**To:** truck design
**Subject:** driverless forklift stacker, project start

Pallet customers with short, repeated runs want to stop paying a driver to walk them. We will build a driverless forklift stacker that picks a pallet from the floor, carries it and sets it on a station.

**Load and pallets**
- 1,000 kg at a 500 mm load centre.
- Pallets are 1,200 mm wide at the entry side and 1,000 mm deep. Boards close the base all round; the fork openings lie 22 to 100 mm above the floor.
- Pallets and stations have 250 mm of free floor on each side.
- Stations are up to 750 mm high. Full lift in 12 s.
- Openings differ between customers: the width over the forks must set by hand from 250 to 700 mm.

**Truck**
- At most 2,450 mm long, 1,750 wide and 1,650 high at any lift height, and 750 kg unladen.
- Turning radius up to 2,100 mm.
- 40 m/min laden, on sealed concrete with slopes up to 1.5 %.
- 24 V, to suit the sites' chargers; four hours between charges.
- Half a million full-load lifts.
- Dry halls, 5 to 40 °C.

**Site and safety**
- The sites have magnetic floor tape and RFID floor cards.
- People walk in the same aisles. ISO 3691-4 applies.

**Business**
- 40 trucks a year, built to order.
- Works cost under 25,000 euros.
- We are an ordinary industrial-truck maker: sheet, section, machining, welding, paint and assembly shops, with outside suppliers for castings, forgings, mouldings, heat treatment, plating, hydraulics, drives and controls.

## Design

X runs along the forks from the back of the mast, Z up from the floor.

**1. Carrying the load without a counterweight**

At 2,450 mm overall, a counterbalanced truck has about 1,250 mm behind its front axle. With that axle 200 mm behind the fork face, and the truck's mass centred as far as 900 mm behind the axle, balance alone needs 1,000 × 700 / 900 = 780 kg. The limit is 750 kg. Legs under the forks would be lighter, but the closed pallet base blocks them.

So the legs straddle the pallet: 1,340 mm between them, 70 mm clear on each side. The load centre (X = 700) lies 190 mm behind the load rollers (X = 890).

**2. Getting the leg's moment into the body**

The load rests between rollers and rear castors (X = -617), so each roller takes 9.81 × 1,317 / 1,507 / 2 = 4.3 kN. Its lever to the cross tube is 780 mm: 3.3 kN m.
- The 90 × 40 solid leg alone would see 139 MPa underneath, at a weld.
- A 12 × 60 root plate below brings the leg's underside to about 59 MPa; the plate's own face sees 103 MPa.
- The plate rounds the corner under the cross tube, and its tail runs back 160 mm under the side plate. Its ends taper, so the load enters gently.
- A 100 × 30 × 6 tube above the cross tube adds bending and torsional stiffness.

**3. Lifting inside 1,650 mm**

A 750 mm station needs the blade top above 850 mm, a rise of 785 from 65. A direct ram on a 110 mm seat would reach 110 + 2 × 785 = 1,680 mm before piston and gland are counted. Chains over sheaves double the ram's travel: 450 mm lifts 900, in one fixed 1,470 mm mast.
- Load, carriage and forks weigh about 1,120 kg. The ram carries twice that, 22 kN; on a 40 mm bore that is 175 bar, or 185 with friction. The relief opens at 200 bar, 25.1 kN.
- 50 mm/s of ram needs 3.8 l/min and lifts fully in 9 s. The forks take 1.1 kW; the bought pack has 2.2 kW.
- As a free-standing column 532 mm long, the 28 mm rod buckles at 55 kN.
- Each 12B-1 chain pulls 5.5 kN and breaks at 28.9.
- Check and lowering valves hold the load; a burst valve sits at the cylinder port.

**4. Carriage and forks**

The chains lift 597 mm behind the load centre. Over a roller spacing of 362 mm each main roller takes 9.81 × 597 / 362 / 2 = 8.1 kN, about 8.5 with the forks. Combined mast bearings rated 60 kN carry this. Their 78.7 mm track is milled, because rolled channel varies too much for 77.7 mm rollers.

Each 100 × 30 fork sees 4,905 N × 515 mm / 15,000 mm³ = 168 MPa. Three times that is 505 MPa, which rules out S355, so the forks are quenched and tempered 42CrMo4, which yields at 650 MPa or more. They slide on a 30 mm shaft, 215 to 800 mm over the outsides. Midway between two ears the shaft sees about 330 MPa, so it is heat-treated too.

**5. Steering with load rollers that cannot swivel**

A fixed differential pair would scrub the load rollers in every turn. One steered wheel would work, but adds a steering motor and gear. I put two bought wheel drives on a bogie under a slewing bearing; their speed difference steers it. It turns 101° each way, so the truck can pivot about the point between the load rollers, with a radius of about 1,865 mm.

Laden, on 1.5 % with 2 % rolling drag, the truck needs 1,680 × 9.81 × 0.035 = 577 N, or 30 N m a wheel. Each drive gives 2.98 × 24.68 × 0.9 = 66 N m. At 410°/s a 210 mm wheel runs 45 m/min.

**6. Keeping grip over slopes**

Rigid drive wheels would unload in a dip between castors and rollers. Two springs press the bogie down with about 3.2 kN, and parallel links keep the slewing bearing level. A 1.5 % change of slope moves the wheels 3.7 mm; the links allow 14 down and 5 up. The droop also covers the foot of a 3° ramp (13 mm). At the crest of one the castors would lift. A rocker lets both wheels touch.

**7. Stopping for people**

- Two front safety scanners look over the legs at 110 mm; a rear one looks over the bumper at 155 mm.
- The bumper yields 50 mm. From 0.3 m/s, with 50 ms of delay and 1.45 m/s² of braking, the truck would need 15 + 31 = 46 mm. The switch opens only after a few millimetres, which uses up the rest. A 1.5 % slope takes 0.15 m/s² off the braking, and 15 + 35 = 50 mm leaves the switch nothing. The reduced speed is therefore 0.25 m/s when backing, which needs 13 + 24 = 37 mm there; this stop is to be tested, laden and downhill. At full speed the scanners must act first.
- Each bumper rod runs in two ball bushes 117 mm apart, so a corner hit does not jam it.
- A fourth scanner measures the pallet opening before entry.
- For someone at the truck's flank, level with the load's back, the console's stop buttons are about 680 mm away. So each side plate has one too, next to the mast and 925 mm up: 235 mm back and 316 mm in, or 394 mm away. Further forward none is in reach: from beside the load centre it is 800 mm away, and from beside the fork tips about 1,340.

**8. Power, cables and hose**

Two 12 V, 100 Ah batteries store 2.4 kWh; four hours at an estimated 400 W use 1.6. The 2.4 is nominal: at a four-hour rate, or at 5 °C, lead batteries give less. Tape sensors ride on the bogie and the card reader hangs under the cabinet. Bogie cables rise through the slewing bearing into free loops that spread the twist. The pressure hose runs down beside the cylinder. No cable goes to the moving carriage.

**9. Forty a year**

Patterns and moulds would be spread over too few trucks for the cost aim. The structure is therefore laser-cut plate and sawn sections, welded. Slewing seats and pivot bores are finished after welding. Drives, power pack, mast bearings, load wheels, castors, batteries and controls are bought.

**Making**
- Frame, carriage, bogie: laser, saw, MIG welding, paint. Pivot bores are reamed in line and the slewing seats milled after welding.
- Mast posts: sawn channel, milled track; a 78.2 mm gauge must pass after welding.
- Forks: bar bent hot, milled, eye welded on, then heat-treated.
- Cylinder parts, pins, sheaves, anchors: turned, or sawn from honed tube and bright bar; ground where bearings or the rod's seals run.
- Covers: laser-cut, deck cover and hood also bent; side panels punched and louvred.

**Assembly**
1. Weld the frame, grind the toes at the leg roots, gauge the tracks, paint.
2. Fit rollers, castors, scanners, the side plates' stop buttons and bumper.
3. Build the bogie on the bench, let the hung frame down on it, slide in the link pins.
4. Prove the cylinder at 300 bar; stand it in its foot and clamp its top.
5. Lower the carriage into the mast; fit top stops, crosshead and chains.
6. Hang the forks and pass the shaft through.
7. Fit power pack and control plate, then batteries.
8. Test the stop circuit; close the covers.

For service, the batteries come out through the side panels. With the right one out, the bogie drops out once its cables, front link pins and spring-stud nuts are off.

**Check against the brief**
The flank scanners, the fork tips' safety device and the fork end's stop button that the line on ISO 3691-4 asks for are not yet in the model below; they hold up release.
- 1,000 kg at 500 mm: not shown yet. Forks and mast rollers carry it by the workings above, but a stress in the front wall is unsettled (see the end), and friction leaves the ram only 15 bar below the relief valve; proof load to be tested. The shaft's ears stand 26 mm ahead of the fork face, so a tall, flush load sits at 526 mm and raises the mast rollers' load by 4 %.
- Pallets: met; the blades lie 35 to 65 mm above the floor, the legs extend 160 mm beside the pallet. The forks pass a 1,000 mm pallet by up to 70 mm.
- 750 mm station: met; the pallet's underside reaches 865 mm.
- Lift in 12 s: met by calculation, 9 s.
- Fork width: setting by hand is met, 215 to 800 mm. Driverless entry is to be tested at all widths. Set at about 320 to 520 mm, a low right fork stands in the pallet scanner's fan. Set under about 420 mm, low forks also hide the middle from both front scanners: a 100 mm shank 147 mm ahead of one shades 100 × 1,247 / 147 = 848 mm at the tips. The truck therefore measures and approaches each pallet with the forks raised 220 mm. Their underside is then at 35 + 220 = 255 mm, above the pallet scanner's 245, and the carriage's lowest edge at 90 + 220 = 310, so the scanners look under them at any width. It lowers them only with the tips close before the pallet and the front field clear. During the entry itself they hide the same parts again; there only the 300 N push limit is left, which isn't enough (see ISO 3691-4).
- Size: met, 2,200 × 1,573 × 1,470 mm, over the sensor guards' screws.
- 750 kg: the drawn parts add up to about 680 kg, less than a tenth under; to be weighed.
- Turning radius: met, about 1,865 mm.
- 40 m/min and 1.5 %: met by calculation, with the forks raised 200 mm or more; below that the truck is held to 0.3 m/s, or 0.25 when backing.
- 24 V: met. Four hours: not shown; the charge left at that rate and at 5 °C has to be worked out from the battery maker's curves, then tested.
- Half a million lifts: to be tested. I estimate 0.85 million at the leg roots, without floor shocks; these welds, and those above the upright beams' stiffener blocks, are inspected first. Chains, fork eyes and cylinder weld have still to be worked out for this life.
- Tape and cards: sensors fitted; reading to be tested.
- Dry halls: the chassis is open below, which suits them; the temperature range is to be tested.
- ISO 3691-4: not yet met; to be tested once the flank scanners, the fork tips' safety device and the fork end's stop button are in. There is no stop button at the fork end and no safety scanner on flanks or fork tips, so speed drops to 0.3 m/s, or 0.25 when backing, in tight turns and at pallet entry. A safety scanner must go on each flank; the scanners' places and fields have to be worked out within the 1,750 mm width. The fork end needs a stop button in reach too. The pallet scanner sees one upright plane and can miss a narrow object; there only a 300 N push limit is left. The PLC applies it, not the safety relay, so it can't count as protection: a safety-rated device must cover the fork tips before release. The front scanners' field shortens only in step with the distance to the pallet, so that a leg before the fork tips still stops the truck; this is to be tested.
- 40 a year: served by processes without dedicated moulds.
- Cost: not costed; quotes and shop hours must be added up before release. Served by the single mast stage, steering without a motor, the welded structure and bought units.

One open point: the stress at the lower outer corner of the front wall's right window is unsettled. It has to be worked out before release, for fatigue too, and measured under the first truck's proof load; if it is too high, the window needs a larger corner radius than its 6 mm, or a doubler.

design.py (build123d, millimetres) builds the pieces and their assembly, and ends with product, the parts list, where each made piece names the folder of its shop programs. Its other words: bodies: what moves as one, the first standing still; joins: how the copies of a body hold; joints: a tree, each at 0 in the pose drawn; stops: copies that meet at the end of a range; loops: pins that close a linkage; couples: gears, screws, belts and cables; followers: pushed along until they touch; rolls: how it runs on the floor; springs: their two ends; cables: drawn only; order: each copy with the way it comes from, and how far; show: about six seconds of the product at work; along: threaded on before the wire is fixed; yearly: how many are made in a year; spec: the ratings, loads, sizes and flows of such a product; drives: what moves each axis; tools: tool points with their payload. Part 1 of 5:

FILE: design.py
"""Driverless straddle stacker: 1,000 kg at a 500 mm load centre, 24 V, guided by magnetic tape."""
import math

from build123d import *

# X runs along the forks from the back of the mast, Y to the left, Z up from the floor.

SIDES = (-1, 1)
CLEARANCE = {3: 3.4, 4: 4.5, 5: 5.5, 6: 6.6, 8: 9, 10: 11, 12: 13}
PITCH = {3: 0.5, 4: 0.7, 5: 0.8, 6: 1, 8: 1.25, 10: 1.5, 12: 1.75, 16: 2}
CIRCLIP = {20: (19, 1.2, 1.3), 25: (23.9, 1.2, 1.3)}  # DIN 471: groove, ring, slot
CIRCLIP_LUGS = {20: (4, 2.6, 2, 4, 3.6), 25: (4.4, 3, 2, 4, 4.2)}  # lug, back, hole, lug width, gap
BEARING = {6204: (20, 47, 14, 28.6), 6205: (25, 52, 15, 33.6)}  # bore, outside, width, inner ring
OIL_PORT, OIL_PORT_PITCH = 13.16, 1.337  # G 1/4
LEAD_IN, SEAT_GRIP = 0.5, 0.02  # the N7 seat of a turning outer ring lies so much under size

# Legs and cross beam
HALF_WIDTH = 760
BASE_Z0, BASE_H = 40, 40
BASE_Z1 = BASE_Z0 + BASE_H
LEG_W, LEG_R, LEG_L = 90, 5, 840
LEG_Y = HALF_WIDTH - LEG_W / 2
CROSS_W, CROSS_WALL, CROSS_R = 110, 8, 10
CROSS_L = 2 * (HALF_WIDTH - LEG_W)
ROOT_T, ROOT_W, ROOT_END_W, ROOT_R = 12, 60, 16, 60  # a doubler under each leg's root
ROOT_X0, ROOT_X1, ROOT_L, ROOT_TAPER, ROOT_ARM, ROOT_ARM_TAPER = 20, 85, 640, 240, 385, 170
ROOT_TAIL, ROOT_TAIL_W, ROOT_TAIL_R = 160, 100, 40  # its tail runs back under the side plate
BEAM_W, BEAM_H, BEAM_WALL, BEAM_R = 30, 100, 6, 7
BEAM_Z1 = BASE_Z1 + BEAM_H
CAP_T = 3
GUSSET_T, GUSSET_X, GUSSET_LOW, GUSSET_HIGH = 10, 14, 203, 272
BLOCK_L, BLOCK_W, BLOCK_H, BLOCK_Y = 70, 35, 55, 394
GUARD, GUARD_WALL, GUARD_R, GUARD_L, GUARD_Y, GUARD_Z = 40, 3, 4, 30, 765, 155
EYE_SENSOR = (20, 11, 31)
EYE_SCREW_X, EYE_SCREW_PITCH = -15, 20
CLIP_Y, CLIP_D, CLIP_T, CLIP_W, CLIP_REACH = (530, 660), 4, 1.2, 10, 10
CLIP_Z = BASE_Z1 + BEAM_H / 2 - CLIP_REACH

# Load rollers
TIP_X, TIP_LOW, TIP_CHEEK_T, TIP_PLATE_T = 940, 22, 12, 6
TIP_GAP = LEG_W - 2 * TIP_CHEEK_T
TIP_RECESS_D, TIP_RECESS = 44, 5
LOAD_X, LOAD_D, LOAD_W = 890, 80, 62
LOAD_Z = LOAD_D / 2
LOAD_AXLE_D, LOAD_AXLE_L, LOAD_SHIM = 20, 88, 1.5
LOAD_CLIP = LEG_W / 2 - TIP_RECESS + 0.2

# Mast
MAST_H, MAST_Y = 1470, 285
POST_D, POST_W, POST_WALL, POST_R = 110, 58, 16, 8
POST_L = MAST_H - BASE_Z1
TRACK = 78.7  # the usual track of a 77.7 roller. It is milled, which takes out the channel's +-0.5; after welding a 78.2 gauge must pass its whole length
TRACK_X, WEB_Y = POST_D / 2, MAST_Y - POST_WALL
TOP_PLATE_T, TOP_PLATE_H = 12, 60
TIE_X, TIE_Z, TIE_D, TIE_WALL = -25, MAST_H - TOP_PLATE_H / 2, 48, 4
STOP_X, STOP_PITCH, STOP_L, STOP_H, STOP_T = 63, 26, 50, 28, 20
BRACKET_D, BRACKET_H, BRACKET_WALL, BRACKET_R, BRACKET_Z = 45, 90, 3, 4, 888
BAR_T, BAR_H, BAR_Z, BAR_GAP = 30, 55, 758, 5
LUG_L, LUG_W, LUG_H = 38, 30, 35

# Chassis and cabinet
BODY_Y, BODY_Z0, BODY_X0 = 430, 50, -730
WALL_T, SIDE_T, COVER_T = 8, 5, 3
INNER_Y = BODY_Y - SIDE_T
KEEL_L, KEEL_RAMP, KEEL_R = ROOT_TAIL + 10, 50, 100  # the side plate reaches down to the root plate's tail
CABINET_X0, CABINET_Z, SHOULDER_X, SHOULDER_Z = -355, 985, -234, 825
SLOPE = math.degrees(math.atan2(CABINET_Z - SHOULDER_Z, SHOULDER_X - CABINET_X0))
SLOPE_L = math.hypot(CABINET_Z - SHOULDER_Z, SHOULDER_X - CABINET_X0)
DECK_Z, RIM_Z, REAR_FLANGE, REAR_R = 375, 397, 30, 12
STEP_X0, STEP_Z = -480, 516
TUBE_W, TUBE_H, TUBE_WALL, TUBE_R = 80, 100, 5, 6
TUBE_X, TUBE_Z1 = CABINET_X0 - TUBE_W / 2, DECK_Z + TUBE_H
SEAM = 1
COVER_Y = INNER_Y - SEAM
BEND_R = 4
WALL_HOLE_Y, WALL_HOLE_Z, WALL_HOLE_D = -385, 327, 24
WINDOW_Y, WINDOW_Z, WINDOW_R = (68, 147, 205), (88, 190, 258), 6
RIGHT_WINDOW_W = 110
PANEL_X, PANEL_Z, PANEL_W, PANEL_H, PANEL_T = -131, 572, 235, 585, 1.5
LOUVRE_L, LOUVRE_W, LOUVRE_H, LOUVRE_ROWS, LOUVRE_PITCH, LOUVRE_COLUMNS = 76, 10, 5, 25, 18.4, 112
PANEL_SLOT_L, PANEL_SLOT_W, PANEL_SLOT_R, PANEL_SLOT_PITCH = 56, 13, 4, 523
PANEL_SCREWS = [(s * 108, k * 242) for s in SIDES for k in (-1, 0, 1)]
HATCH_W, HATCH_H, HATCH_R = 200, 556, 22
TAB_L, TAB_W, TAB_T, TAB_REACH = 28, 30, 6, 16
TAB_Y = INNER_Y - TAB_REACH
DECK_SCREW_X, STEP_SCREW_X, DOOR_SCREW_Z, LID_SCREW_X, SLOPE_SCREW = (-680, -520), -455, (570, 790), (-195, -45), 40
CATCH_L, CATCH_H, CATCH_T, CATCH_FLANGE, CATCH_Z, CATCH_SCREW_X = 48, 26, 2, 20, 531, (-336, -320)
GRIP, GRIP_WALL, GRIP_R, GRIP_L, GRIP_Z = 22, 2, 3, 72, 648
SHELF_T, SHELF_R, SHELF_X0, SHELF_LIP, TIE_HOLE, TIE_PITCH, TIE_HOLES = 5, 8, -250, 40, 6, 50, 15
WELD_NUT_H, WELD_NUT_HOLE, CLINCH_HOLE = 6.5, 10.5, 6.4  # DIN 929 M8, self-clinching nut M5
BATTERY_Z, BATTERY_SHELF_X0, BATTERY_SHELF_Y, PUMP_Z = 300, -240, 105, 582
CASTOR_X, CASTOR_Y, CASTOR_SEAT_T, CASTOR_SEAT = -617, 316, 10, 62
CABLE_HOLE, SIDE_HOLE = 12, (-20, CLIP_Z)

# Lift
STROKE = 450
LIFT = 2 * STROKE
RAM_X, SHEAVE_Z, CHAIN_R, CHAIN_Y = 63, 887, 40, 62.5
LUG_REACH = RAM_X - CHAIN_R
FOOT, FOOT_H, FOOT_SPIGOT = 60, 30, 20
BASE_SEAT_Z, CYLINDER_BASE_H, PORT_H = BASE_Z1 + FOOT_H, 45, 18
BASE_PILOT, BEVEL_DEPTH, BEVEL_W = 25, 4, 3  # the pilot backs the V-groove of the pressure weld, and keeps the piston clear of its heat
PORT_SPOT_D, PORT_SPOT, PORT_TAP, PORT_CORE, OIL_WAY, BASE_RECESS_D, BASE_RECESS = 23, 3, 14, 11.8, 8, 24, 3
BARREL_D, BORE, BARREL_Z1 = 50, 40, 805
BARREL_Z0 = BASE_SEAT_Z + CYLINDER_BASE_H
BARREL_L = BARREL_Z1 - BARREL_Z0
GLAND_THREAD, GLAND_PITCH, GLAND_THREAD_L, GLAND_HEAD, GLAND_L, GLAND_CORE, SEAL_LEAD = 45, 1.5, 18, 15, 38, 43.4, 4
SPANNER_HOLE, GLAND_SPANNER_Z = 4, 5
GUIDE_BUSH, WIPER = (32, 30), (36, 6)  # outside, length
O_RING, O_RING_GROOVE, O_RING_Z = (36, 2), (36.8, 2.8), -31
PISTON_Z, PISTON_HEAD, PISTON_NECK_D, PISTON_STUD, PISTON_STUD_L = BARREL_Z0 + BASE_PILOT, 40, 35, 16, 22
PISTON_L = BARREL_Z1 - GLAND_L - STROKE - PISTON_Z
CUP_D, CUP_H, CUP_Z, WEAR_D, WEAR_H, WEAR_Z = 30, 7, 5, 37, 10, 22
ROD_D, ROD_GROUND, ROD_Z0 = 28, 27.93, PISTON_Z + PISTON_L  # 28 f7 when it is chromed
LEAK_Z, ROD_TAP, ROD_DRILL, ARM_TAP, ARM_DRILL = 710, PISTON_STUD_L + 4, PISTON_STUD_L + 10, 16, 20
RELIEF_D, RELIEF_W, RELIEF_RAMP, LEAK_THREAD = 43, 12, 6, 5  # the leak-oil port opens into this relief, so the seal's lip never meets its edge
LEAK_REACH = (BARREL_D - RELIEF_D) / 2
BANJO_D, BANJO_W, BANJO_TAIL, FERRULE_D, FERRULE_L, BANJO_BOLT_REACH, BANJO_BOLT_HEAD, HOSE_D, HOSE_BORE = 22, 28, 48, 17, 30, 11, 8, 13, 6
BANJO_Y, PORT_Z = PORT_SPOT - BARREL_D / 2 - BANJO_W / 2, BASE_SEAT_Z + PORT_H
HOSE_TIE_Z, HOSE_TIE_W, HOSE_TIE_T, HOSE_Y = 248, 4.8, 1.3, -(BARREL_D + HOSE_D) / 2
CROSSHEAD, CROSSHEAD_HALF, CROSSHEAD_SOCKET, CROSSHEAD_END, CROSSHEAD_SCREW_Z = 45, 42, 28, 83, -9
ROD_L = SHEAVE_Z - CROSSHEAD / 2 + CROSSHEAD_SOCKET - ROD_Z0
SHEAVE_W, SHEAVE_D, SHEAVE_FLANGE = 33, 76, 4
CHAIN_PITCH, CHAIN_ROLLER, CHAIN_PIN, CHAIN_PLATE, CHAIN_WAIST = 19.05, 12.07, 5.72, 16.13, 12  # ISO 606 12B-1
CHAIN_INSIDE, CHAIN_INNER, CHAIN_OUTER, CHAIN_OVER_PINS = 11.68, 15.62, 19.2, 22.7
SHEAVE_TREAD, SHEAVE_RIB, SHEAVE_RIB_W = 62.8, 67.9, 11  # the chain's rollers ride on the rib and its plates run clear
ANCHOR_D, ANCHOR_HEAD_D, ANCHOR_ABOVE, ANCHOR_BELOW, ANCHOR_L, ANCHOR_RELIEF, ANCHOR_EYE = 12, 15, 9, 15, 100, 4, 5.8
REAR_PIN_Z, FRONT_PIN_Z = 797, 244.5  # 43 pitches and two connecting links lie between them
U_BOLT_D, U_BOLT_Z, U_BOLT_END, U_BOLT_THREAD_L, SADDLE_T, SADDLE_W = 6, 751, -42, 25, 12, 40
SCALE, SCALE_Y, SCALE_Z0, SCALE_Z1, SCALE_CAP, SCALE_HEAD_Z, SCALE_ARM_D = 22, -158, 380, 940, 20, 850, 30
SCALE_GROOVE, SCALE_GROOVE_X, SCALE_GAP, SCALE_PLAY = (3, 2), -5.5, 0.5, 0.1
SCALE_HEAD, SCALE_LINK_X, SCALE_LINK_L, SCALE_FOOT, SCALE_SCREW_PITCH, SCALE_CABLE_Z = (36, 32, 40), 18, 80, (40, 14, 10), 28, 808
SCALE_SPACER = (12, 6.4, 20)  # outside, bore, length
SCALE_ARM_L = -SCALE_Y - SCALE / 2 - SCALE_SPACER[2] - CROSSHEAD_END

# Carriage and forks
CARRIAGE_X, CARRIAGE_D, CARRIAGE_Y, CARRIAGE_Z0, CARRIAGE_Z1, CARRIAGE_SIDE_T = RAM_X + CHAIN_R + LUG_REACH, 44, 400, 146, 463, 12
LOWER_BAR_H, UPPER_BAR_D, UPPER_BAR_H = 65, 40, 70
STAY_D, STAY_Z = 10, 305
CHEEK_Y, CHEEK_T, CHEEK_X0, CHEEK_X1, CHEEK_R = 205, 15, 12, 158, 32
ROLLER_Z, ROLLER_D, ROLLER_W, ROLLER_BORE, ROLLER_PLAY = (122, 484), 77.7, 23, 48, 0.3
SIDE_ROLLER_D, SIDE_ROLLER_W, SIDE_ROLLER_PIN, SIDE_ROLLER_OUT = 26, 16, 12, 3
STUB_D, STUB_L, STUB_COLLAR, STUB_TAP, STUB_SHIM = 30, 14, 54, 28, (42, 30.06, 1)  # shims set the side rollers' play
STUB_CAP_D, STUB_CAP_T = 42, 10
STUB_Y = CHEEK_Y + CHEEK_T + STUB_SHIM[2]
SIDE_ROLLER_Y, ROLLER_Y = WEB_Y - ROLLER_PLAY - SIDE_ROLLER_D / 2, WEB_Y - ROLLER_PLAY - SIDE_ROLLER_OUT - ROLLER_W
SHAFT_X, SHAFT_Z, SHAFT_D, SHAFT_HOLE, EAR_R, MID_EAR_T = 191, 428, 30, 30.5, 35, 15
SHAFT_L = 2 * (CARRIAGE_Y + CARRIAGE_SIDE_T)
DIMPLE_D, DIMPLE, SHAFT_SCREW_L, FORK_SCREW, FORK_SCREW_L = 8.5, 3, 16, 6, 8
FORK_L, FORK_W, FORK_T, FORK_Y, FORK_Z, FORK_HEEL_R = 1070, 100, 30, 285, 35, 35
FORK_TAPER, FORK_TIP_T, FORK_TIP_R, FORK_SADDLE = 350, 10, 40, 8
FORK_X = CARRIAGE_X + CARRIAGE_D + 0.1 + FORK_T / 2
FORK_MID_Z = FORK_Z + FORK_T / 2
FORK_EYE_D, FORK_EYE_WALL, FORK_SCREW_TIP = 44, 6.5, (2.9, 1.4)
FORK_PULL = Vector(1, 0, 0).rotate(Axis.Y, 30)  # the way a load draws the eye; the lock screw draws it the same way, so the shaft bears on the bore
FORK_EYE_AT = Vector(SHAFT_X, 0, SHAFT_Z) + FORK_PULL * (FORK_EYE_D / 2 - FORK_EYE_WALL - SHAFT_D / 2 - 0.02)
FORK_OUT, FORK_IN = CARRIAGE_Y - FORK_Y - FORK_W / 2, FORK_Y - FORK_W / 2 - MID_EAR_T / 2

# Drive bogie and its suspension
BOGIE_X, WHEEL_D, WHEEL_W, WHEEL_Y = -345, 210, 70, 165
WHEEL_Z, DRIVE_Z1 = WHEEL_D / 2, 237
DRIVE_SCREWS = [(s * 60, y) for s in SIDES for y in (-20, 65)]
RELEASE_Y, RELEASE_W, RELEASE_YOKE, RELEASE_PIN, RELEASE_L, RELEASE_SWING = 113, 8, (103, 115), 6, 115, 8  # the brake's hand release
ROCKER_X, ROCKER_Y, ROCKER_T, ROCKER_HOLE, ROCKER_PIN_Z = 100, 255, 15, 56, 205
ROCKER_Z1, ROCKER_TAP, ROCKER_DRILL = DRIVE_Z1 + ROCKER_T, 11, 14
ROCKER_LUG_X, ROCKER_LUG_T, PIVOT_W = 42.5, 20, 50
PIN_D, BUSH_D, BUSH_L, BUSH_FLANGE_D, BUSH_FLANGE, PIVOT_SHIM, END_PLAY = 20, 23, 21.5, 30, 1.5, (28, 20.06, 1), 0.2  # shims of 0.5 to 2 take up what welding leaves
PIN_GROUND, PIN_HEAD_D, PIN_HEAD, CLIP_PLAY = 19.93, 26, 4, 2  # 20 f7 when it is chromed
PIVOT_GAP = BUSH_FLANGE + PIVOT_SHIM[2] + END_PLAY
HEAD_CHEEK_X, HEAD_CHEEK_T, CHEEK_WELD = ROCKER_LUG_X + ROCKER_LUG_T + PIVOT_GAP, 12, 6
ROCKER_PIN_GRIP = HEAD_CHEEK_X + HEAD_CHEEK_T - ROCKER_LUG_X
ROCKER_SEAT, ROCKER_JOURNAL, ROCKER_PIN_L = 20.04, 19.96, ROCKER_PIN_GRIP + CLIP_PLAY + 4
HEAD_D, HEAD_Z0, HEAD_T, HEAD_LAND_D, HEAD_PILOT = 170, 255, 15, 132, 10
HEAD_CLAMP_HOLES = [(0, s * 76) for s in SIDES]
SLEW_BORE, SLEW_D, SLEW_W, SLEW_TRACK, SLEW_INNER_CIRCLE, SLEW_OUTER_CIRCLE, SLEW_HOLES, SLEW_SINK = 90, 210, 25, 147.5, 112, 187, 12, 8.6
SLEW_Z, SLEW_CLOCK, SLEW_SINK_D, HEAD_PILOT_D = 272, 15, 14, SLEW_BORE - 0.04
NECK_D, NECK_PLAY, NECK_BORE, NECK_Z1, LINER_BORE, LINER_L = 50, 0.1, 40, 345, 36, 20
SEAT_D, SEAT_T, SEAT_PILOT, SEAT_RELIEF_D, SEAT_HOLE = SLEW_D + 0.1, 15, 2, 162, 56
SEAT_CLAMP_HOLES = [(x, s * y) for x, y in ((-10, 128), (150, 15)) for s in SIDES]
SEAT_Z0 = SLEW_Z + SLEW_W - SEAT_PILOT
SEAT_Z1 = SEAT_Z0 + SEAT_T
ENCODER_D, ENCODER_H, ENCODER_CIRCLE, ENCODER_HUB_D, ENCODER_HUB_H = 74, 22, 100, 60, 32
TETHER_T, TETHER_H, TETHER_W, TETHER_R = 0.4, 5, 12, 43
SPRING_Y, SPRING_D, SPRING_WIRE, SPRING_COILS, SPRING_FREE, SPRING_HOLE = 125, 56, 8, 8.5, 196, 62
DROOP, BUMP = 14, 5  # the foot of a 3 degree ramp lets the wheels down by 13
SPRING_L = TUBE_Z1 - TUBE_WALL - SEAT_Z1
STUD_D, STUD_PIN_D, STUD_PIN_L, STUD_STEM, STEM_HOLE = 36, 20, 50, 40.5, 15.5
STEER_LUG_W, STEER_LUG_T, STEER_LUG_R = 30, 10, 142
STEER = math.degrees(math.atan2(SPRING_Y, TUBE_X - BOGIE_X) - math.asin((STEER_LUG_W + STUD_PIN_D) / 2 / math.hypot(SPRING_Y, TUBE_X - BOGIE_X)))
ROCK = math.degrees(math.acos((ROCKER_Z1 - ROCKER_PIN_Z) / math.hypot(HEAD_D / 2, HEAD_Z0 - ROCKER_PIN_Z)) - math.atan2(HEAD_D / 2, HEAD_Z0 - ROCKER_PIN_Z))
LINK_X, LINK_L, LINK_Z, LINK_W, LINK_H = -50, 120, (345, 435), 96, 40
RIB_Y, RIB_T, RIB_D, RIB_BOSS = LINK_W / 2 + PIVOT_GAP, 12, 30, 24
KEEPER_W, KEEPER_T, KEEPER_DEPTH, KEEPER_SLOT, KEEPER_SCREW_PITCH, KEEPER_Z = 30, 5, 4, 6, 40, sum(LINK_Z) / 2
PIN_TAIL, PULLER_TAP, PULLER_DRILL = 12, 16, 20
LINK_PIN_L = PIN_TAIL + 2 * (RIB_Y + RIB_T) + 2
SWING_DOWN, SWING_UP = (math.degrees(math.asin(travel / LINK_L)) for travel in (DROOP, BUMP))
TAPE_L, TAPE_H, TAPE_T, TAPE_Z, TAPE_SCREW_PITCH, TAPE_BRACKET_T, TAPE_BRACKET_PITCH, TAPE_CABLE_Z = 182, 40, 21.5, 30, 150, 5, 110, 150
CASTOR_D, CASTOR_W, CASTOR_H, CASTOR_PLATE, CASTOR_HOLES, CASTOR_TRAIL = 125, 37, 155, (100, 85, 3), (80, 60), 38
CASTOR_HUB, CASTOR_AXLE, CASTOR_T, CASTOR_RACE, CASTOR_RACE_H = 44, 10, 3, 64, 11

# Bumper
BUMPER_X, BUMPER_END_X, BUMPER_Z, BUMPER_H, BUMPER_T, BUMPER_R, PAD_T, PAD_HOLE = -915, -800, 85, 110, 5, 30, 15, 20
BUMPER_TRAVEL = 50
BUMPER_ROD_X = BUMPER_X + BUMPER_T
GUIDE_Y, GUIDE_X0, GUIDE_L, GUIDE_D, GUIDE_COLLAR, GUIDE_BORE, GUIDE_POCKET = 180, BUMPER_ROD_X + BUMPER_TRAVEL, 200, 40, 45, 22, 40
BALL_BUSH, BALL_BUSH_SEAT, BALL_BUSH_Z = (20, 32, 42), 32.02, (GUIDE_POCKET, GUIDE_L - 43)  # bore, outside, length; its H7 seat; where each starts in the guide
BUMPER_ROD_D, BUMPER_ROD_L, BUMPER_TAP, BUMPER_DRILL = 19.96, BUMPER_TRAVEL + GUIDE_L, 20, 25  # 20 h6 when it is chromed
BUMPER_SPRING_D, BUMPER_WIRE, BUMPER_COILS, BUMPER_FREE, BUMPER_SPRING_L = 31, 2, 9, 135, BUMPER_TRAVEL + GUIDE_POCKET
STOP_DISC_T, WAIST_D, WAIST_L, WAIST_RAMP = 4, 16, 3, 5.5
SWITCH_X, SWITCH_NOSE, SWITCH_L, SWITCH_THREAD, SWITCH_PITCH, SWITCH_CABLE_Y, PLUNGER_D, PLUNGER_TRAVEL = -768, 12.5, 45, 12, 1, 90, 6, 3

# Electrics and power pack
BEACON_X, BEACON_Y, BEACON_D, BEACON_H, BEACON_BASE, BEACON_SPIGOT = -85, 176, 80, 126, 34, 74
RADIO_X, RADIO_Y, RADIO = -75, 252, (80, 56, 30)
SOUNDER_X, SOUNDER_Y, SOUNDER_W, SOUNDER_H, SOUNDER_T = -418, -380, 112, 92, 40
BATTERY, BATTERY_Y, TERMINAL = (169, 307, 211), (INNER_Y + BATTERY_SHELF_Y) / 2, (55, 125, 18)
HOLD_DOWN_PITCH, HOLD_DOWN_ROD, CLAMP_W, CLAMP_LIP = 182, 245, 40, 22
CLAMP_PAD, CLAMP_GAP, SLEEVE_L = (30, 15, 2), 1.7, BATTERY[2]  # pads and sleeves take up the scatter of the battery's case
PACK_X, PACK_Y, PACK_AXIS_Z, PACK_SCREWS = -122, -100, PUMP_Z + 80, (150, 60)
CONTROL_X, CONTROL_Y, CONTROL_Z1, CONTROL_FOOT, CONTROL_SCREW_X, CONTROL_SCREW_Y = -248, 385, 820, 36, -224, (-360, 0, 360)
RAIL_Y, RAIL_Z, RAIL_L, RAIL_SCREW_PITCH, POWER_Z = -115, 762, 490, 460, 645  # EN 60715 rail 35 x 7.5
PLC_Y, RELAY_Y, STABILISER_Y, FUSES_Y, PRECHARGE_Y, HOOD_SOCKET_Y = -250, -120, -50, 30, 78, 110
RESISTOR, RESISTOR_Y, RESISTOR_HOLES, RESISTOR_FOOT = (14, 49, 15), 330, [(s * 10.7, s * 19.85) for s in SIDES], 2
HOOD_SOCKET, HOOD_PLUG = (40, 50), (38, 52, 24)
DRIVER, DRIVER_SCREWS, CONTACTOR_Y, FUSE_Y, BUSBAR_Y = (218, 116, 40), (204, 80), 200, 315, -230
UNIT_SCREW_PITCH, FUSE_PITCH, FUSE_SCREW_PITCH = 64, 24, 90
BOARD, BOARD_R, BOARD_Y, STANDOFF = (130, 80, 1.6), 3, 210, 10
BOARD_HOLES = [(u, s * 35) for u in (-60, 0, 60) for s in SIDES]
# Where the board's sockets stand along it, and on which edge
SOCKETS = {"supply": (-47, 1), "signals": (-19, 1), "pump": (22, 1), "valve": (44, 1), "right brake": (44, -1), "left brake": (22, -1)}
DISPLAY, DISPLAY_CUTOUT, DISPLAY_SCREWS, BUTTON_HOLE = (204, 146), (170, 120), (188, 130), 22.3
STOP_Y, START_Y, KEY_Y = 350, 170, 250  # a stop button at each end of the console, in reach from the sides and from beside the mast
SIDE_STOP = (-35, 925)  # and one on each side plate, in reach from beside a load's back
JOG_Y, ENABLE_Y = -START_Y, -KEY_Y  # for driving by hand
BUTTON_Y = (-STOP_Y, STOP_Y, START_Y, KEY_Y, JOG_Y, ENABLE_Y)
SCAN_Z, SCANNER_DROP, SCANNER_SCREW_PITCH = 155, 44, 60  # the rear scan plane clears the bumper and cuts a person who lies on the floor
# A front scanner stands on each side of the cylinder, and sees what the fork's shank hides from the other. Their plane passes over legs and forks and under the carriage
FRONT_SCAN_Y, FRONT_SCAN_Z, SCANNER_PLATE = 125, 110, (100, 60, 5)
SCANNER_Z, FRONT_SCANNER_Z = SCAN_Z + SCANNER_DROP, FRONT_SCAN_Z + SCANNER_DROP
FRONT_SCANNER_X = SCANNER_PLATE[2] - WALL_T - RIB_D
# The pallet scanner's fan stands upright, just inside the right fork
PALLET_SCANNER, PALLET_HEAD, PALLET_SCANNER_Y, PALLET_SCANNER_Z, PALLET_SCREW_PITCH = 50, 35, -125, 245, 34
SERVICE_X, SOCKET_Z, SOCKET_HOLE, ISOLATOR_Z, ISOLATOR_HOLE, SERVICE_SCREW_PITCH = -302, 340, 40, 450, 48, 64  # on the left side
CONNECTOR, CONNECTOR_Y, CONNECTOR_NOSE, CONNECTOR_SCREWS = (80, 55, 25.4), 247, 27, [(-50, s * 14) for s in SIDES]
READER_Y, READER_Z = -320, 80
READER, READER_SCREW_Z = (82, 82, 36.5), 115
HOSE_SLOT_Z, HOSE_SLOT = 656, (24, 44)

LOW = (Align.CENTER, Align.CENTER, Align.MIN)


# Shared features

def outline(*corners):
    """A closed outline through corners (u, v) or (u, v, radius)."""
    with BuildSketch() as sketch:
        area = sum(a[0] * b[1] - b[0] * a[1] for a, b in zip(corners, corners[1:] + corners[:1]))
        Polygon(*[c[:2] for c in (corners if area > 0 else corners[::-1])], align=None)
        for c in corners:
            if len(c) > 2:
                fillet(sketch.vertices().sort_by_distance((c[0], c[1], 0))[0], c[2])
    return sketch.sketch


def mirrored(*corners):
    """An outline that is symmetric about v = 0, from the corners of one half."""
    return outline(*corners, *[(c[0], -c[1], *c[2:]) for c in reversed(corners)])


def holes(d, places):
    with Locations(*places):
        Circle(d / 2, mode=Mode.SUBTRACT)


def grid(u, v, at=(0, 0)):
    return sorted({(at[0] + a * u / 2, at[1] + b * v / 2) for a in SIDES for b in SIDES})


def circle_of(d, count, start=0):
    return [(d / 2 * math.cos(a), d / 2 * math.sin(a)) for a in (math.radians(start + 360 * k / count) for k in range(count))]


def block(x0, x1, y0, y1, z0, z1, mode=Mode.ADD):
    with Locations(((x0 + x1) / 2, (y0 + y1) / 2, (z0 + z1) / 2)):
        Box(abs(x1 - x0), abs(y1 - y0), abs(z1 - z0), mode=mode)


def boss(d, start, way, length, mode=Mode.ADD):
    with Locations(Plane(start, z_dir=way)):
        Cylinder(d / 2, length, align=LOW, mode=mode)


def drill(d, start, way, depth):
    boss(d, start, way, depth, Mode.SUBTRACT)


def half_section(*corners):
    """The half section (radius, z) of a round piece."""
    return Plane.XZ * outline(*corners)


def strip(corners, t, r):
    """The section of a bent strip: it lies to the left of the corners, with inside radius r."""
    ways = [(Vector(*b) - Vector(*a)).normalized() for a, b in zip(corners, corners[1:])]
    near, far = [], []
    for c, a, b in zip(corners, ways[:1] + ways, ways + ways[-1:]):
        left = Vector(-a.Y - b.Y, a.X + b.X) * (t / (1 + a.dot(b)))
        turn = a.cross(b).Z
        radii = [(), ()] if abs(turn) < 1e-9 else [(r + t,), (r,)][::1 if turn > 0 else -1]
        near.append((*c, *radii[0]))
        far.append((c[0] + left.X, c[1] + left.Y, *radii[1]))
    return outline(*near, *reversed(far))


def box_tube(w, h, wall, r, length):
    with BuildPart() as tube:
        with BuildSketch():
            RectangleRounded(w, h, r)
            RectangleRounded(w - 2 * wall, h - 2 * wall, r - wall, mode=Mode.SUBTRACT)
        extrude(amount=length)
    return tube.part


def ring(outside, inside, length):
    with BuildPart() as part:
        Cylinder(outside / 2, length, align=LOW)
        Hole(inside / 2)
    return part.part


def flat_bar(w, h, length):
    with BuildPart() as bar:
        Box(w, h, length, align=LOW)
    return bar.part


def end_cap(w, h, r):
    with BuildPart() as cap:
        with BuildSketch():
            RectangleRounded(w, h, r)
        extrude(amount=CAP_T)
    return cap.part


def lead_in(part, d, size=LEAD_IN, ends=(-1,)):
    """Chamfers the upper mouths of the holes of diameter d, or with ends (0, -1) both."""
    levels = part.edges().filter_by(GeomType.CIRCLE).group_by(Axis.Z)
    chamfer([e for end in ends for e in levels[end] if math.isclose(2 * e.radius, d)], size)


def clip_groove(d, z):
    """A DIN 471 groove whose lower wall lies at z."""
    groove, _, slot = CIRCLIP[d]
    revolve(half_section((groove / 2, z), (d, z), (d, z + slot), (groove / 2, z + slot)), Axis.Z, mode=Mode.SUBTRACT)


# Legs and cross beam

def make_cross_tube():
    return box_tube(CROSS_W, BASE_H, CROSS_WALL, CROSS_R, CROSS_L)


def make_leg():
    with BuildPart() as leg:
        with BuildSketch():
            RectangleRounded(LEG_W, BASE_H, LEG_R)
        extrude(amount=LEG_L)
    return leg.part


def make_root_plate():
    """It leads the leg's tension round a radius under the cross tube, and on into the side plate. It is welded all round, and its ends taper so that the load comes in gently."""
    half, end, side = ROOT_W / 2, ROOT_END_W / 2, BODY_Y - SIDE_T / 2 - LEG_Y
    tail = (ROOT_X0, side + ROOT_TAIL_W / 2, ROOT_TAIL_R), (-ROOT_TAIL, side + end, 6), (-ROOT_TAIL, side - end, 6), (ROOT_X0, side - ROOT_TAIL_W / 2, ROOT_TAIL_R)
    with BuildPart() as plate:
        with BuildSketch():
            add(outline((ROOT_X0, half, 10), *tail, (ROOT_X0, -ROOT_ARM, 6), (ROOT_X0 + ROOT_END_W, -ROOT_ARM, 6), (ROOT_X1, ROOT_ARM_TAPER - ROOT_ARM, 100), (ROOT_X1, -half, ROOT_R),
                        (ROOT_L - ROOT_TAPER, -half), (ROOT_L, -end, 6), (ROOT_L, end, 6), (ROOT_L - ROOT_TAPER, half)))
        extrude(amount=ROOT_T)
    return plate.part


def make_upright_beam():
    with BuildPart() as beam:
        add(box_tube(BEAM_W, BEAM_H, BEAM_WALL, BEAM_R, HALF_WIDTH - CAP_T - MAST_Y))
        for y in CLIP_Y:  # M4 for the cable clips
            drill(4, (BEAM_W / 2, 0, y - MAST_Y), (-1, 0, 0), BEAM_WALL)
    return beam.part


def make_beam_cap():
    return end_cap(BEAM_W - BEAM_WALL, BEAM_H - BEAM_WALL, BEAM_R - BEAM_WALL / 2)


def make_gusset():
    with BuildPart() as gusset:
        extrude(outline((MAST_Y, BEAM_Z1), (HALF_WIDTH - 5, BEAM_Z1), (HALF_WIDTH - 5, BEAM_Z1 + 6), (HALF_WIDTH - 50, GUSSET_LOW, 120),
                        (MAST_Y + 260, GUSSET_LOW, 500), (MAST_Y, GUSSET_HIGH)), GUSSET_T)
    return gusset.part


def make_stiffener_block():
    return flat_bar(BLOCK_W, BLOCK_H, BLOCK_L)


def make_sensor_guard():
    with BuildPart() as guard:
        add(box_tube(GUARD, GUARD, GUARD_WALL, GUARD_R, GUARD_L))
        for s in SIDES:
            drill(CLEARANCE[3], (GUARD / 2, s * EYE_SCREW_PITCH / 2, GUARD_L / 2), (-1, 0, 0), GUARD_WALL + 1)
    return guard.part


def tip_cheek(recess_on_top):
    with BuildPart() as cheek:
        with BuildSketch():
            add(outline((LEG_L, BASE_Z1), (LEG_L, BASE_Z0), (LEG_L + 10, BASE_Z0, 10), (LOAD_X - 20, 12, 25), (LOAD_X + 15, 12, 40), (TIP_X, TIP_LOW), (TIP_X, BASE_Z1)))
            holes(LOAD_AXLE_D, [(LOAD_X, LOAD_Z)])
        extrude(amount=TIP_CHEEK_T)
        drill(TIP_RECESS_D, (LOAD_X, LOAD_Z, (TIP_CHEEK_T - TIP_RECESS) * recess_on_top), (0, 0, 1), TIP_RECESS)
    return cheek.part


def make_right_tip_cheek():
    return tip_cheek(True)


def make_left_tip_cheek():
    return tip_cheek(False)


def make_tip_nose():
    return flat_bar(TIP_GAP, BASE_Z1 - TIP_LOW, TIP_PLATE_T)


def make_load_axle():
    with BuildPart() as axle:
        Cylinder((LOAD_AXLE_D - 0.02) / 2, LOAD_AXLE_L)
        chamfer(axle.edges().filter_by(GeomType.CIRCLE), LEAD_IN)
        clip_groove(LOAD_AXLE_D, LOAD_CLIP)
        clip_groove(LOAD_AXLE_D, -LOAD_CLIP - CIRCLIP[LOAD_AXLE_D][2])
    return axle.part


# Mast

def mast_post(hand):
    with BuildPart() as post:
        with BuildSketch(Plane.YZ):
            Rectangle(POST_D, POST_W, align=(Align.CENTER, Align.MIN))
            with Locations((0, POST_WALL)):
                Rectangle(TRACK, POST_W, align=(Align.CENTER, Align.MIN), mode=Mode.SUBTRACT)
        extrude(amount=POST_L)
        fillet(post.edges().filter_by(Axis.X).group_by(Axis.Z)[0], POST_R)
        for s in SIDES:  # M10 for the top stop
            drill(10, (TIE_Z - BASE_Z1, hand * (STOP_X + s * STOP_PITCH / 2 - TRACK_X), 0), (0, 0, 1), POST_WALL)
    return post.part


def make_right_mast_post():
    return mast_post(1)


def make_left_mast_post():
    return mast_post(-1)


def make_top_plate():
    with BuildPart() as plate:
        with BuildSketch():
            with Locations((TIE_X, TIE_Z)):
                Circle(TOP_PLATE_H / 2)
                Rectangle(POST_D - TIE_X, TOP_PLATE_H, align=(Align.MIN, Align.CENTER))
            holes(CLEARANCE[10], grid(STOP_PITCH, 0, (STOP_X, TIE_Z)))
        extrude(amount=TOP_PLATE_T)
    return plate.part


def make_top_tie():
    return ring(TIE_D, TIE_D - 2 * TIE_WALL, 2 * MAST_Y)


def make_top_stop():
    with BuildPart() as stop:
        with BuildSketch():
            RectangleRounded(STOP_L, STOP_H, 2)
            holes(CLEARANCE[10], grid(STOP_PITCH, 0))
        extrude(amount=STOP_T)
    return stop.part


def make_mast_bracket():
    return box_tube(BRACKET_D, BRACKET_H, BRACKET_WALL, BRACKET_R, BODY_Y - CAP_T - MAST_Y)


def make_bracket_cap():
    return end_cap(BRACKET_D, BRACKET_H, BRACKET_R)


def make_anchor_bar():
    with BuildPart() as bar:
        Box(BAR_T, BAR_H, 2 * MAST_Y, align=LOW)
        for s in SIDES:
            drill(CLEARANCE[U_BOLT_D], (BAR_T / 2, U_BOLT_Z - BAR_Z, MAST_Y + s * (BARREL_D + U_BOLT_D) / 2), (-1, 0, 0), BAR_T)
    return bar.part


def make_anchor_lug():
    with BuildPart() as lug:
        Box(LUG_W, LUG_H, LUG_L, align=LOW)
        drill(CLEARANCE[ANCHOR_D], (0, LUG_H / 2, LUG_REACH), (0, -1, 0), LUG_H)
    return lug.part


def make_carriage_lug():
    return make_anchor_lug()


def make_cylinder_saddle():
    with BuildPart() as saddle:
        with BuildSketch():
            Rectangle(RAM_X - BARREL_D / 2 + 7, SADDLE_W, align=(Align.MIN, Align.CENTER))
            holes(BARREL_D, [(RAM_X, 0)])
        extrude(amount=SADDLE_T)
    return saddle.part


def make_cylinder_foot():
    with BuildPart() as foot:
        Box(FOOT, FOOT, FOOT_H, align=LOW)
        Hole(FOOT_SPIGOT / 2)
    return foot.part


# Chassis

WALL_GROMMETS = [(0, LEAK_Z), (SCALE_Y, SCALE_CABLE_Z)]


def make_front_wall():
    with BuildPart() as wall:
        with BuildSketch():
            add(outline((-INNER_Y, BODY_Z0), (INNER_Y, BODY_Z0), (INNER_Y, CABINET_Z - COVER_T - 3), (-INNER_Y, CABINET_Z - COVER_T - 3)))
            with Locations((0, BAR_Z)):
                RectangleRounded(2 * MAST_Y + 2 * SEAM, BAR_H + 2 * BAR_GAP, BAR_GAP, mode=Mode.SUBTRACT)
            with Locations((PACK_Y, HOSE_SLOT_Z)):
                SlotOverall(HOSE_SLOT[1], HOSE_SLOT[0], rotation=90, mode=Mode.SUBTRACT)
            holes(WALL_HOLE_D, [(WALL_HOLE_Y, WALL_HOLE_Z)])
            add(outline(*[(WINDOW_Y[u], WINDOW_Z[v], WINDOW_R) for u, v in ((0, 0), (2, 0), (2, 1), (1, 2), (0, 2))]), mode=Mode.SUBTRACT)
            holes(CABLE_HOLE, WALL_GROMMETS)
            with Locations((-FRONT_SCAN_Y, (WINDOW_Z[0] + WINDOW_Z[1]) / 2)):
                RectangleRounded(RIGHT_WINDOW_W, WINDOW_Z[1] - WINDOW_Z[0], WINDOW_R, mode=Mode.SUBTRACT)
            holes(CABLE_HOLE, [(PALLET_SCANNER_Y, PALLET_SCANNER_Z)])
            holes(CLEARANCE[5], grid(0, PALLET_SCREW_PITCH, (PALLET_SCANNER_Y, PALLET_SCANNER_Z)))
            holes(CLEARANCE[5], grid(SCALE_SCREW_PITCH, 0, (SCALE_Y, SCALE_HEAD_Z + SCALE_LINK_L)))
            holes(5, grid(50, 0, (READER_Y, READER_SCREW_Z)))
        extrude(amount=WALL_T)
    return wall.part


def side_plate(*openings):
    with BuildPart() as plate:
        with BuildSketch():
            add(outline((0, BASE_Z0), (0, CABINET_Z), (SHOULDER_X, CABINET_Z), (CABINET_X0, SHOULDER_Z), (CABINET_X0, DECK_Z),
                        (BODY_X0 + REAR_FLANGE, DECK_Z), (BODY_X0 + REAR_FLANGE, BODY_Z0), (-KEEL_L - KEEL_RAMP, BODY_Z0, KEEL_R), (-KEEL_L, BASE_Z0)))
            with Locations((PANEL_X, PANEL_Z)):
                RectangleRounded(HATCH_W, HATCH_H, HATCH_R, mode=Mode.SUBTRACT)
            holes(5, [(PANEL_X + u, PANEL_Z + v) for u, v in PANEL_SCREWS] + [(x, CATCH_Z) for x in CATCH_SCREW_X])
            holes(CABLE_HOLE, [SIDE_HOLE])
            holes(BUTTON_HOLE, [SIDE_STOP])
            for d, z in openings:
                holes(d, [(SERVICE_X, z)])
                holes(5, grid(SERVICE_SCREW_PITCH, 0, (SERVICE_X, z)))
        extrude(amount=SIDE_T)
    return plate.part


def make_right_side_plate():
    return side_plate()


def make_left_side_plate():
    return side_plate((SOCKET_HOLE, SOCKET_Z), (ISOLATOR_HOLE, ISOLATOR_Z))


def make_rear_wall():
    with BuildPart() as wall:
        extrude(Plane.XY.offset(BODY_Z0) * strip([(BODY_X0 + REAR_FLANGE, BODY_Y), (BODY_X0, BODY_Y), (BODY_X0, -BODY_Y), (BODY_X0 + REAR_FLANGE, -BODY_Y)], SIDE_T, REAR_R), RIM_Z - BODY_Z0)
        with BuildSketch(Plane.YZ.offset(BODY_X0)):
            for d, places in ((GUIDE_D + 0.5, grid(2 * GUIDE_Y, 0, (0, BUMPER_Z))), (CABLE_HOLE, [(0, SCANNER_Z), *grid(2 * SWITCH_CABLE_Y, 0, (0, BUMPER_Z))]),
                              (CLEARANCE[5], grid(SCANNER_SCREW_PITCH, 0, (0, SCANNER_Z)))):
                with Locations(*places):
                    Circle(d / 2)
        extrude(amount=SIDE_T, mode=Mode.SUBTRACT)
    return wall.part


def make_spring_tube():
    with BuildPart() as tube:
        add(box_tube(TUBE_W, TUBE_H, TUBE_WALL, TUBE_R, 2 * BODY_Y))
        for s in SIDES:
            drill(SPRING_HOLE, (0, -TUBE_H / 2, BODY_Y + s * SPRING_Y), (0, 1, 0), TUBE_WALL + 1)
            drill(STEM_HOLE, (0, TUBE_H / 2, BODY_Y + s * SPRING_Y), (0, -1, 0), TUBE_WALL + 1)
    return tube.part


def make_step_cheek():
    with BuildPart() as cheek:
        extrude(outline((STEP_X0, DECK_Z), (CABINET_X0 - TUBE_W, DECK_Z), (CABINET_X0 - TUBE_W, TUBE_Z1, TUBE_R), (CABINET_X0, TUBE_Z1), (CABINET_X0, STEP_Z), (STEP_X0, STEP_Z)), SIDE_T)
    return cheek.part


def make_cover_tab():
    with BuildPart() as tab:
        with BuildSketch():
            add(mirrored((-TAB_REACH, TAB_W / 2), (TAB_L - TAB_REACH, TAB_W / 2, 5)))
            holes(5, [(0, 0)])
        extrude(amount=TAB_T)
    return tab.part


def make_battery_shelf():
    half = (INNER_Y - BATTERY_SHELF_Y) / 2
    with BuildPart() as shelf:
        with BuildSketch():
            add(mirrored((BATTERY_SHELF_X0, half), (-WALL_T, half)))
            holes(WELD_NUT_HOLE, grid(HOLD_DOWN_PITCH, 0, (PANEL_X, 0)))
        extrude(amount=SHELF_T)
    return shelf.part


def make_pump_shelf():
    """The lip along its back stiffens it, and has holes for cable ties."""
    with BuildPart() as shelf:
        extrude(Plane.XZ * strip([(-WALL_T, 0), (SHELF_X0, 0), (SHELF_X0, -SHELF_LIP)], SHELF_T, SHELF_R), INNER_Y, both=True)
        for x, y in grid(*PACK_SCREWS, (PACK_X, PACK_Y)):
            drill(WELD_NUT_HOLE, (x, y, 0), (0, 0, -1), SHELF_T)
        for x, y in [(CONTROL_SCREW_X, y) for y in CONTROL_SCREW_Y] + [(PANEL_X + v, s * (CONNECTOR_Y + u)) for u, v in CONNECTOR_SCREWS for s in SIDES]:
            drill(5, (x, y, 0), (0, 0, -1), SHELF_T)
        with BuildSketch(Plane.YZ.offset(SHELF_X0)), Locations((0, 1.5 * TIE_HOLE - SHELF_LIP)), GridLocations(TIE_PITCH, 0, TIE_HOLES, 1):
            Circle(TIE_HOLE / 2)
        extrude(amount=SHELF_T, mode=Mode.SUBTRACT)
    return shelf.part


def make_link_rib():
    with BuildPart() as rib:
        with BuildSketch():
            add(outline((-WALL_T, BODY_Z0 + 10), (-WALL_T, PUMP_Z - SHELF_T), (-WALL_T - RIB_D, PUMP_Z - SHELF_T), (-WALL_T - RIB_D, LINK_Z[1] + 70, 20), (LINK_X - RIB_BOSS, LINK_Z[1] + 20, 20),
                        (LINK_X - RIB_BOSS, LINK_Z[0] - 20, 20), (-WALL_T - RIB_D, LINK_Z[0] - 70, 20), (-WALL_T - RIB_D, BODY_Z0 + 10)))
            holes(PIN_D, [(LINK_X, z) for z in LINK_Z])
            holes(6, grid(0, KEEPER_SCREW_PITCH, (LINK_X, KEEPER_Z)))
        extrude(amount=RIB_T)
        lead_in(rib, PIN_D)
    return rib.part


def make_scanner_plate():
    width, height, t = SCANNER_PLATE
    with BuildPart() as plate:
        with BuildSketch():
            add(mirrored((RIB_Y + RIB_T - FRONT_SCAN_Y, height / 2), (width / 2, height / 2, 5)))
            holes(CABLE_HOLE, [(0, 0)])
            holes(CLEARANCE[5], grid(SCANNER_SCREW_PITCH, 0))
        extrude(amount=t)
    return plate.part

def make_castor_seat():
    back, side = CASTOR_X - BODY_X0 - SIDE_T, INNER_Y - CASTOR_Y
    with BuildPart() as seat:
        with BuildSketch():
            add(outline((-back, -CASTOR_SEAT), (CASTOR_SEAT, -CASTOR_SEAT, 15), (CASTOR_SEAT, side), (16 - back, side), (-back, side - 16)))
            holes(8, grid(*CASTOR_HOLES))
        extrude(amount=CASTOR_SEAT_T)
    return seat.part


def make_bumper_guide():
    collar, seat, bore = BODY_X0 - GUIDE_X0, BALL_BUSH_SEAT / 2, GUIDE_BORE / 2
    low, high = BALL_BUSH_Z[0] + BALL_BUSH[2], BALL_BUSH_Z[1]
    with BuildPart() as guide:
        revolve(half_section((seat + LEAD_IN, 0), (GUIDE_COLLAR / 2, 0), (GUIDE_COLLAR / 2, collar), (GUIDE_D / 2, collar), (GUIDE_D / 2, GUIDE_L - LEAD_IN), (GUIDE_D / 2 - LEAD_IN, GUIDE_L),
                             (seat + LEAD_IN, GUIDE_L), (seat, GUIDE_L - LEAD_IN), (seat, high), (bore, high), (bore, low), (seat, low), (seat, LEAD_IN)), Axis.Z)
        drill(SWITCH_THREAD, (GUIDE_COLLAR / 2, 0, SWITCH_X - GUIDE_X0), (-1, 0, 0), GUIDE_COLLAR / 2)
    return guide.part


# Covers

def make_louvred_panel():
    with BuildPart() as hood:
        extrude(Plane.YZ * outline((-LOUVRE_W / 2, 0), (LOUVRE_W / 2, 0), (-LOUVRE_W / 2, LOUVRE_H)), LOUVRE_L / 2, both=True)
        extrude(Plane.XZ * outline((-LOUVRE_L / 2, 0), (LOUVRE_L / 2, 0), (LOUVRE_L / 2 - LOUVRE_H - 1, LOUVRE_H + 1), (LOUVRE_H + 1 - LOUVRE_L / 2, LOUVRE_H + 1)), LOUVRE_W, both=True, mode=Mode.INTERSECT)
    with BuildPart() as panel:
        with BuildSketch():
            Rectangle(PANEL_W, PANEL_H)
            with GridLocations(0, PANEL_SLOT_PITCH, 1, 2):
                RectangleRounded(PANEL_SLOT_L, PANEL_SLOT_W, PANEL_SLOT_R, mode=Mode.SUBTRACT)
            holes(CLEARANCE[5], PANEL_SCREWS)
        extrude(amount=PANEL_T)
        for z, mode in ((PANEL_T, Mode.ADD), (0, Mode.SUBTRACT)):
            with Locations((0, 0, z)), GridLocations(LOUVRE_COLUMNS, LOUVRE_PITCH, 2, LOUVRE_ROWS):
                add(hood.part, mode=mode)
    return panel.part


def make_deck_cover():
    with BuildPart() as deck:
        extrude(Plane.XZ * strip([(CABINET_X0 - SEAM, STEP_Z), (STEP_X0, STEP_Z), (STEP_X0, DECK_Z), (BODY_X0 + SIDE_T + SEAM, DECK_Z)], COVER_T, BEND_R), COVER_Y, both=True)
        fillet(deck.edges().filter_by(Axis.Z).group_by(Axis.X)[0], REAR_R)
        for s in SIDES:
            for x in DECK_SCREW_X:
                drill(CLEARANCE[5], (x, s * TAB_Y, DECK_Z), (0, 0, -1), COVER_T)
            drill(CLEARANCE[5], (STEP_SCREW_X, s * TAB_Y, STEP_Z), (0, 0, -1), COVER_T)
            drill(CLEARANCE[5], (SOUNDER_X + s * 30, SOUNDER_Y, STEP_Z), (0, 0, -1), COVER_T)
        drill(CABLE_HOLE, (SOUNDER_X, SOUNDER_Y, STEP_Z), (0, 0, -1), COVER_T)
    return deck.part


def make_rear_door():
    with BuildPart() as door:
        with BuildSketch():
            add(outline((-COVER_Y, STEP_Z + SEAM), (COVER_Y, STEP_Z + SEAM), (COVER_Y, SHOULDER_Z - 3), (-COVER_Y, SHOULDER_Z - 3)))
            holes(CLEARANCE[5], [(s * TAB_Y, z) for s in SIDES for z in DOOR_SCREW_Z])
        extrude(amount=COVER_T)
    return door.part


def make_door_grip():
    return box_tube(GRIP, GRIP, GRIP_WALL, GRIP_R, GRIP_L)


def make_door_catch():
    corner = (CABINET_X0 - 2 * CATCH_T, -BODY_Y - CATCH_T)
    with BuildPart() as catch:
        extrude(strip([(corner[0], corner[1] + CATCH_FLANGE), corner, (corner[0] + CATCH_L, corner[1])], CATCH_T, CATCH_T), CATCH_H / 2, both=True)
        fillet(catch.edges().filter_by(Axis.Y).group_by(Axis.X)[-1], 10)
        for x in CATCH_SCREW_X:
            drill(CLEARANCE[5], (x, -BODY_Y, 0), (0, -1, 0), CATCH_T)
    return catch.part


CONSOLE = Plane(((CABINET_X0 + SHOULDER_X) / 2, 0, (SHOULDER_Z + CABINET_Z) / 2), x_dir=(0, -1, 0), z_dir=(-math.sin(math.radians(SLOPE)), 0, math.cos(math.radians(SLOPE))))


def make_hood():
    with BuildPart() as hood:
        extrude(Plane.XZ * strip([(0, CABINET_Z), (SHOULDER_X, CABINET_Z), (CABINET_X0, SHOULDER_Z)], COVER_T, BEND_R), COVER_Y, both=True)
        with BuildSketch(CONSOLE):
            RectangleRounded(*DISPLAY_CUTOUT, 2)
            with Locations(*[(-y, 0) for y in BUTTON_Y]):
                Circle(BUTTON_HOLE / 2)
            with Locations(*grid(*DISPLAY_SCREWS), *grid(2 * TAB_Y, 0, (0, SLOPE_SCREW - SLOPE_L / 2))):
                Circle(CLEARANCE[5] / 2)
        extrude(amount=-COVER_T, mode=Mode.SUBTRACT)
        with BuildSketch(Plane.XY.offset(CABINET_Z)):
            with Locations(*[(x, s * TAB_Y) for x in LID_SCREW_X for s in SIDES], *grid(56, 0, (BEACON_X, BEACON_Y)), *grid(56, 0, (RADIO_X, RADIO_Y))):
                Circle(CLEARANCE[5] / 2)
            with Locations((BEACON_X, BEACON_Y), (RADIO_X, RADIO_Y)):
                Circle(CABLE_HOLE / 2)
        extrude(amount=-COVER_T, mode=Mode.SUBTRACT)
    return hood.part


# Cylinder, crosshead and chain anchors

def make_cylinder_base():
    h, pilot = CYLINDER_BASE_H, (BORE - 0.3) / 2
    with BuildPart() as base:
        revolve(half_section((0, -20), (FOOT_SPIGOT / 2 - 1, -20), (FOOT_SPIGOT / 2 - 0.1, -19), (FOOT_SPIGOT / 2 - 0.1, 0), (BARREL_D / 2, 0), (BARREL_D / 2, h - BEVEL_W),
                             (BARREL_D / 2 - BEVEL_DEPTH, h), (pilot, h), (pilot, h + BASE_PILOT - 1), (pilot - 1, h + BASE_PILOT), (0, h + BASE_PILOT)), Axis.Z)
        drill(BASE_RECESS_D, (0, 0, h + BASE_PILOT), (0, 0, -1), BASE_RECESS)
        drill(OIL_WAY, (0, 0, h + BASE_PILOT), (0, 0, -1), h + BASE_PILOT - PORT_H + OIL_WAY / 2)  # oil way
        drill(6, (0, -BARREL_D / 2, PORT_H), (0, 1, 0), BARREL_D / 2)
        for d, depth in ((PORT_SPOT_D, 0), (OIL_PORT, PORT_TAP), (PORT_CORE, PORT_TAP + 2.5)):
            drill(d, (0, -BARREL_D / 2, PORT_H), (0, 1, 0), PORT_SPOT + depth)
    return base.part
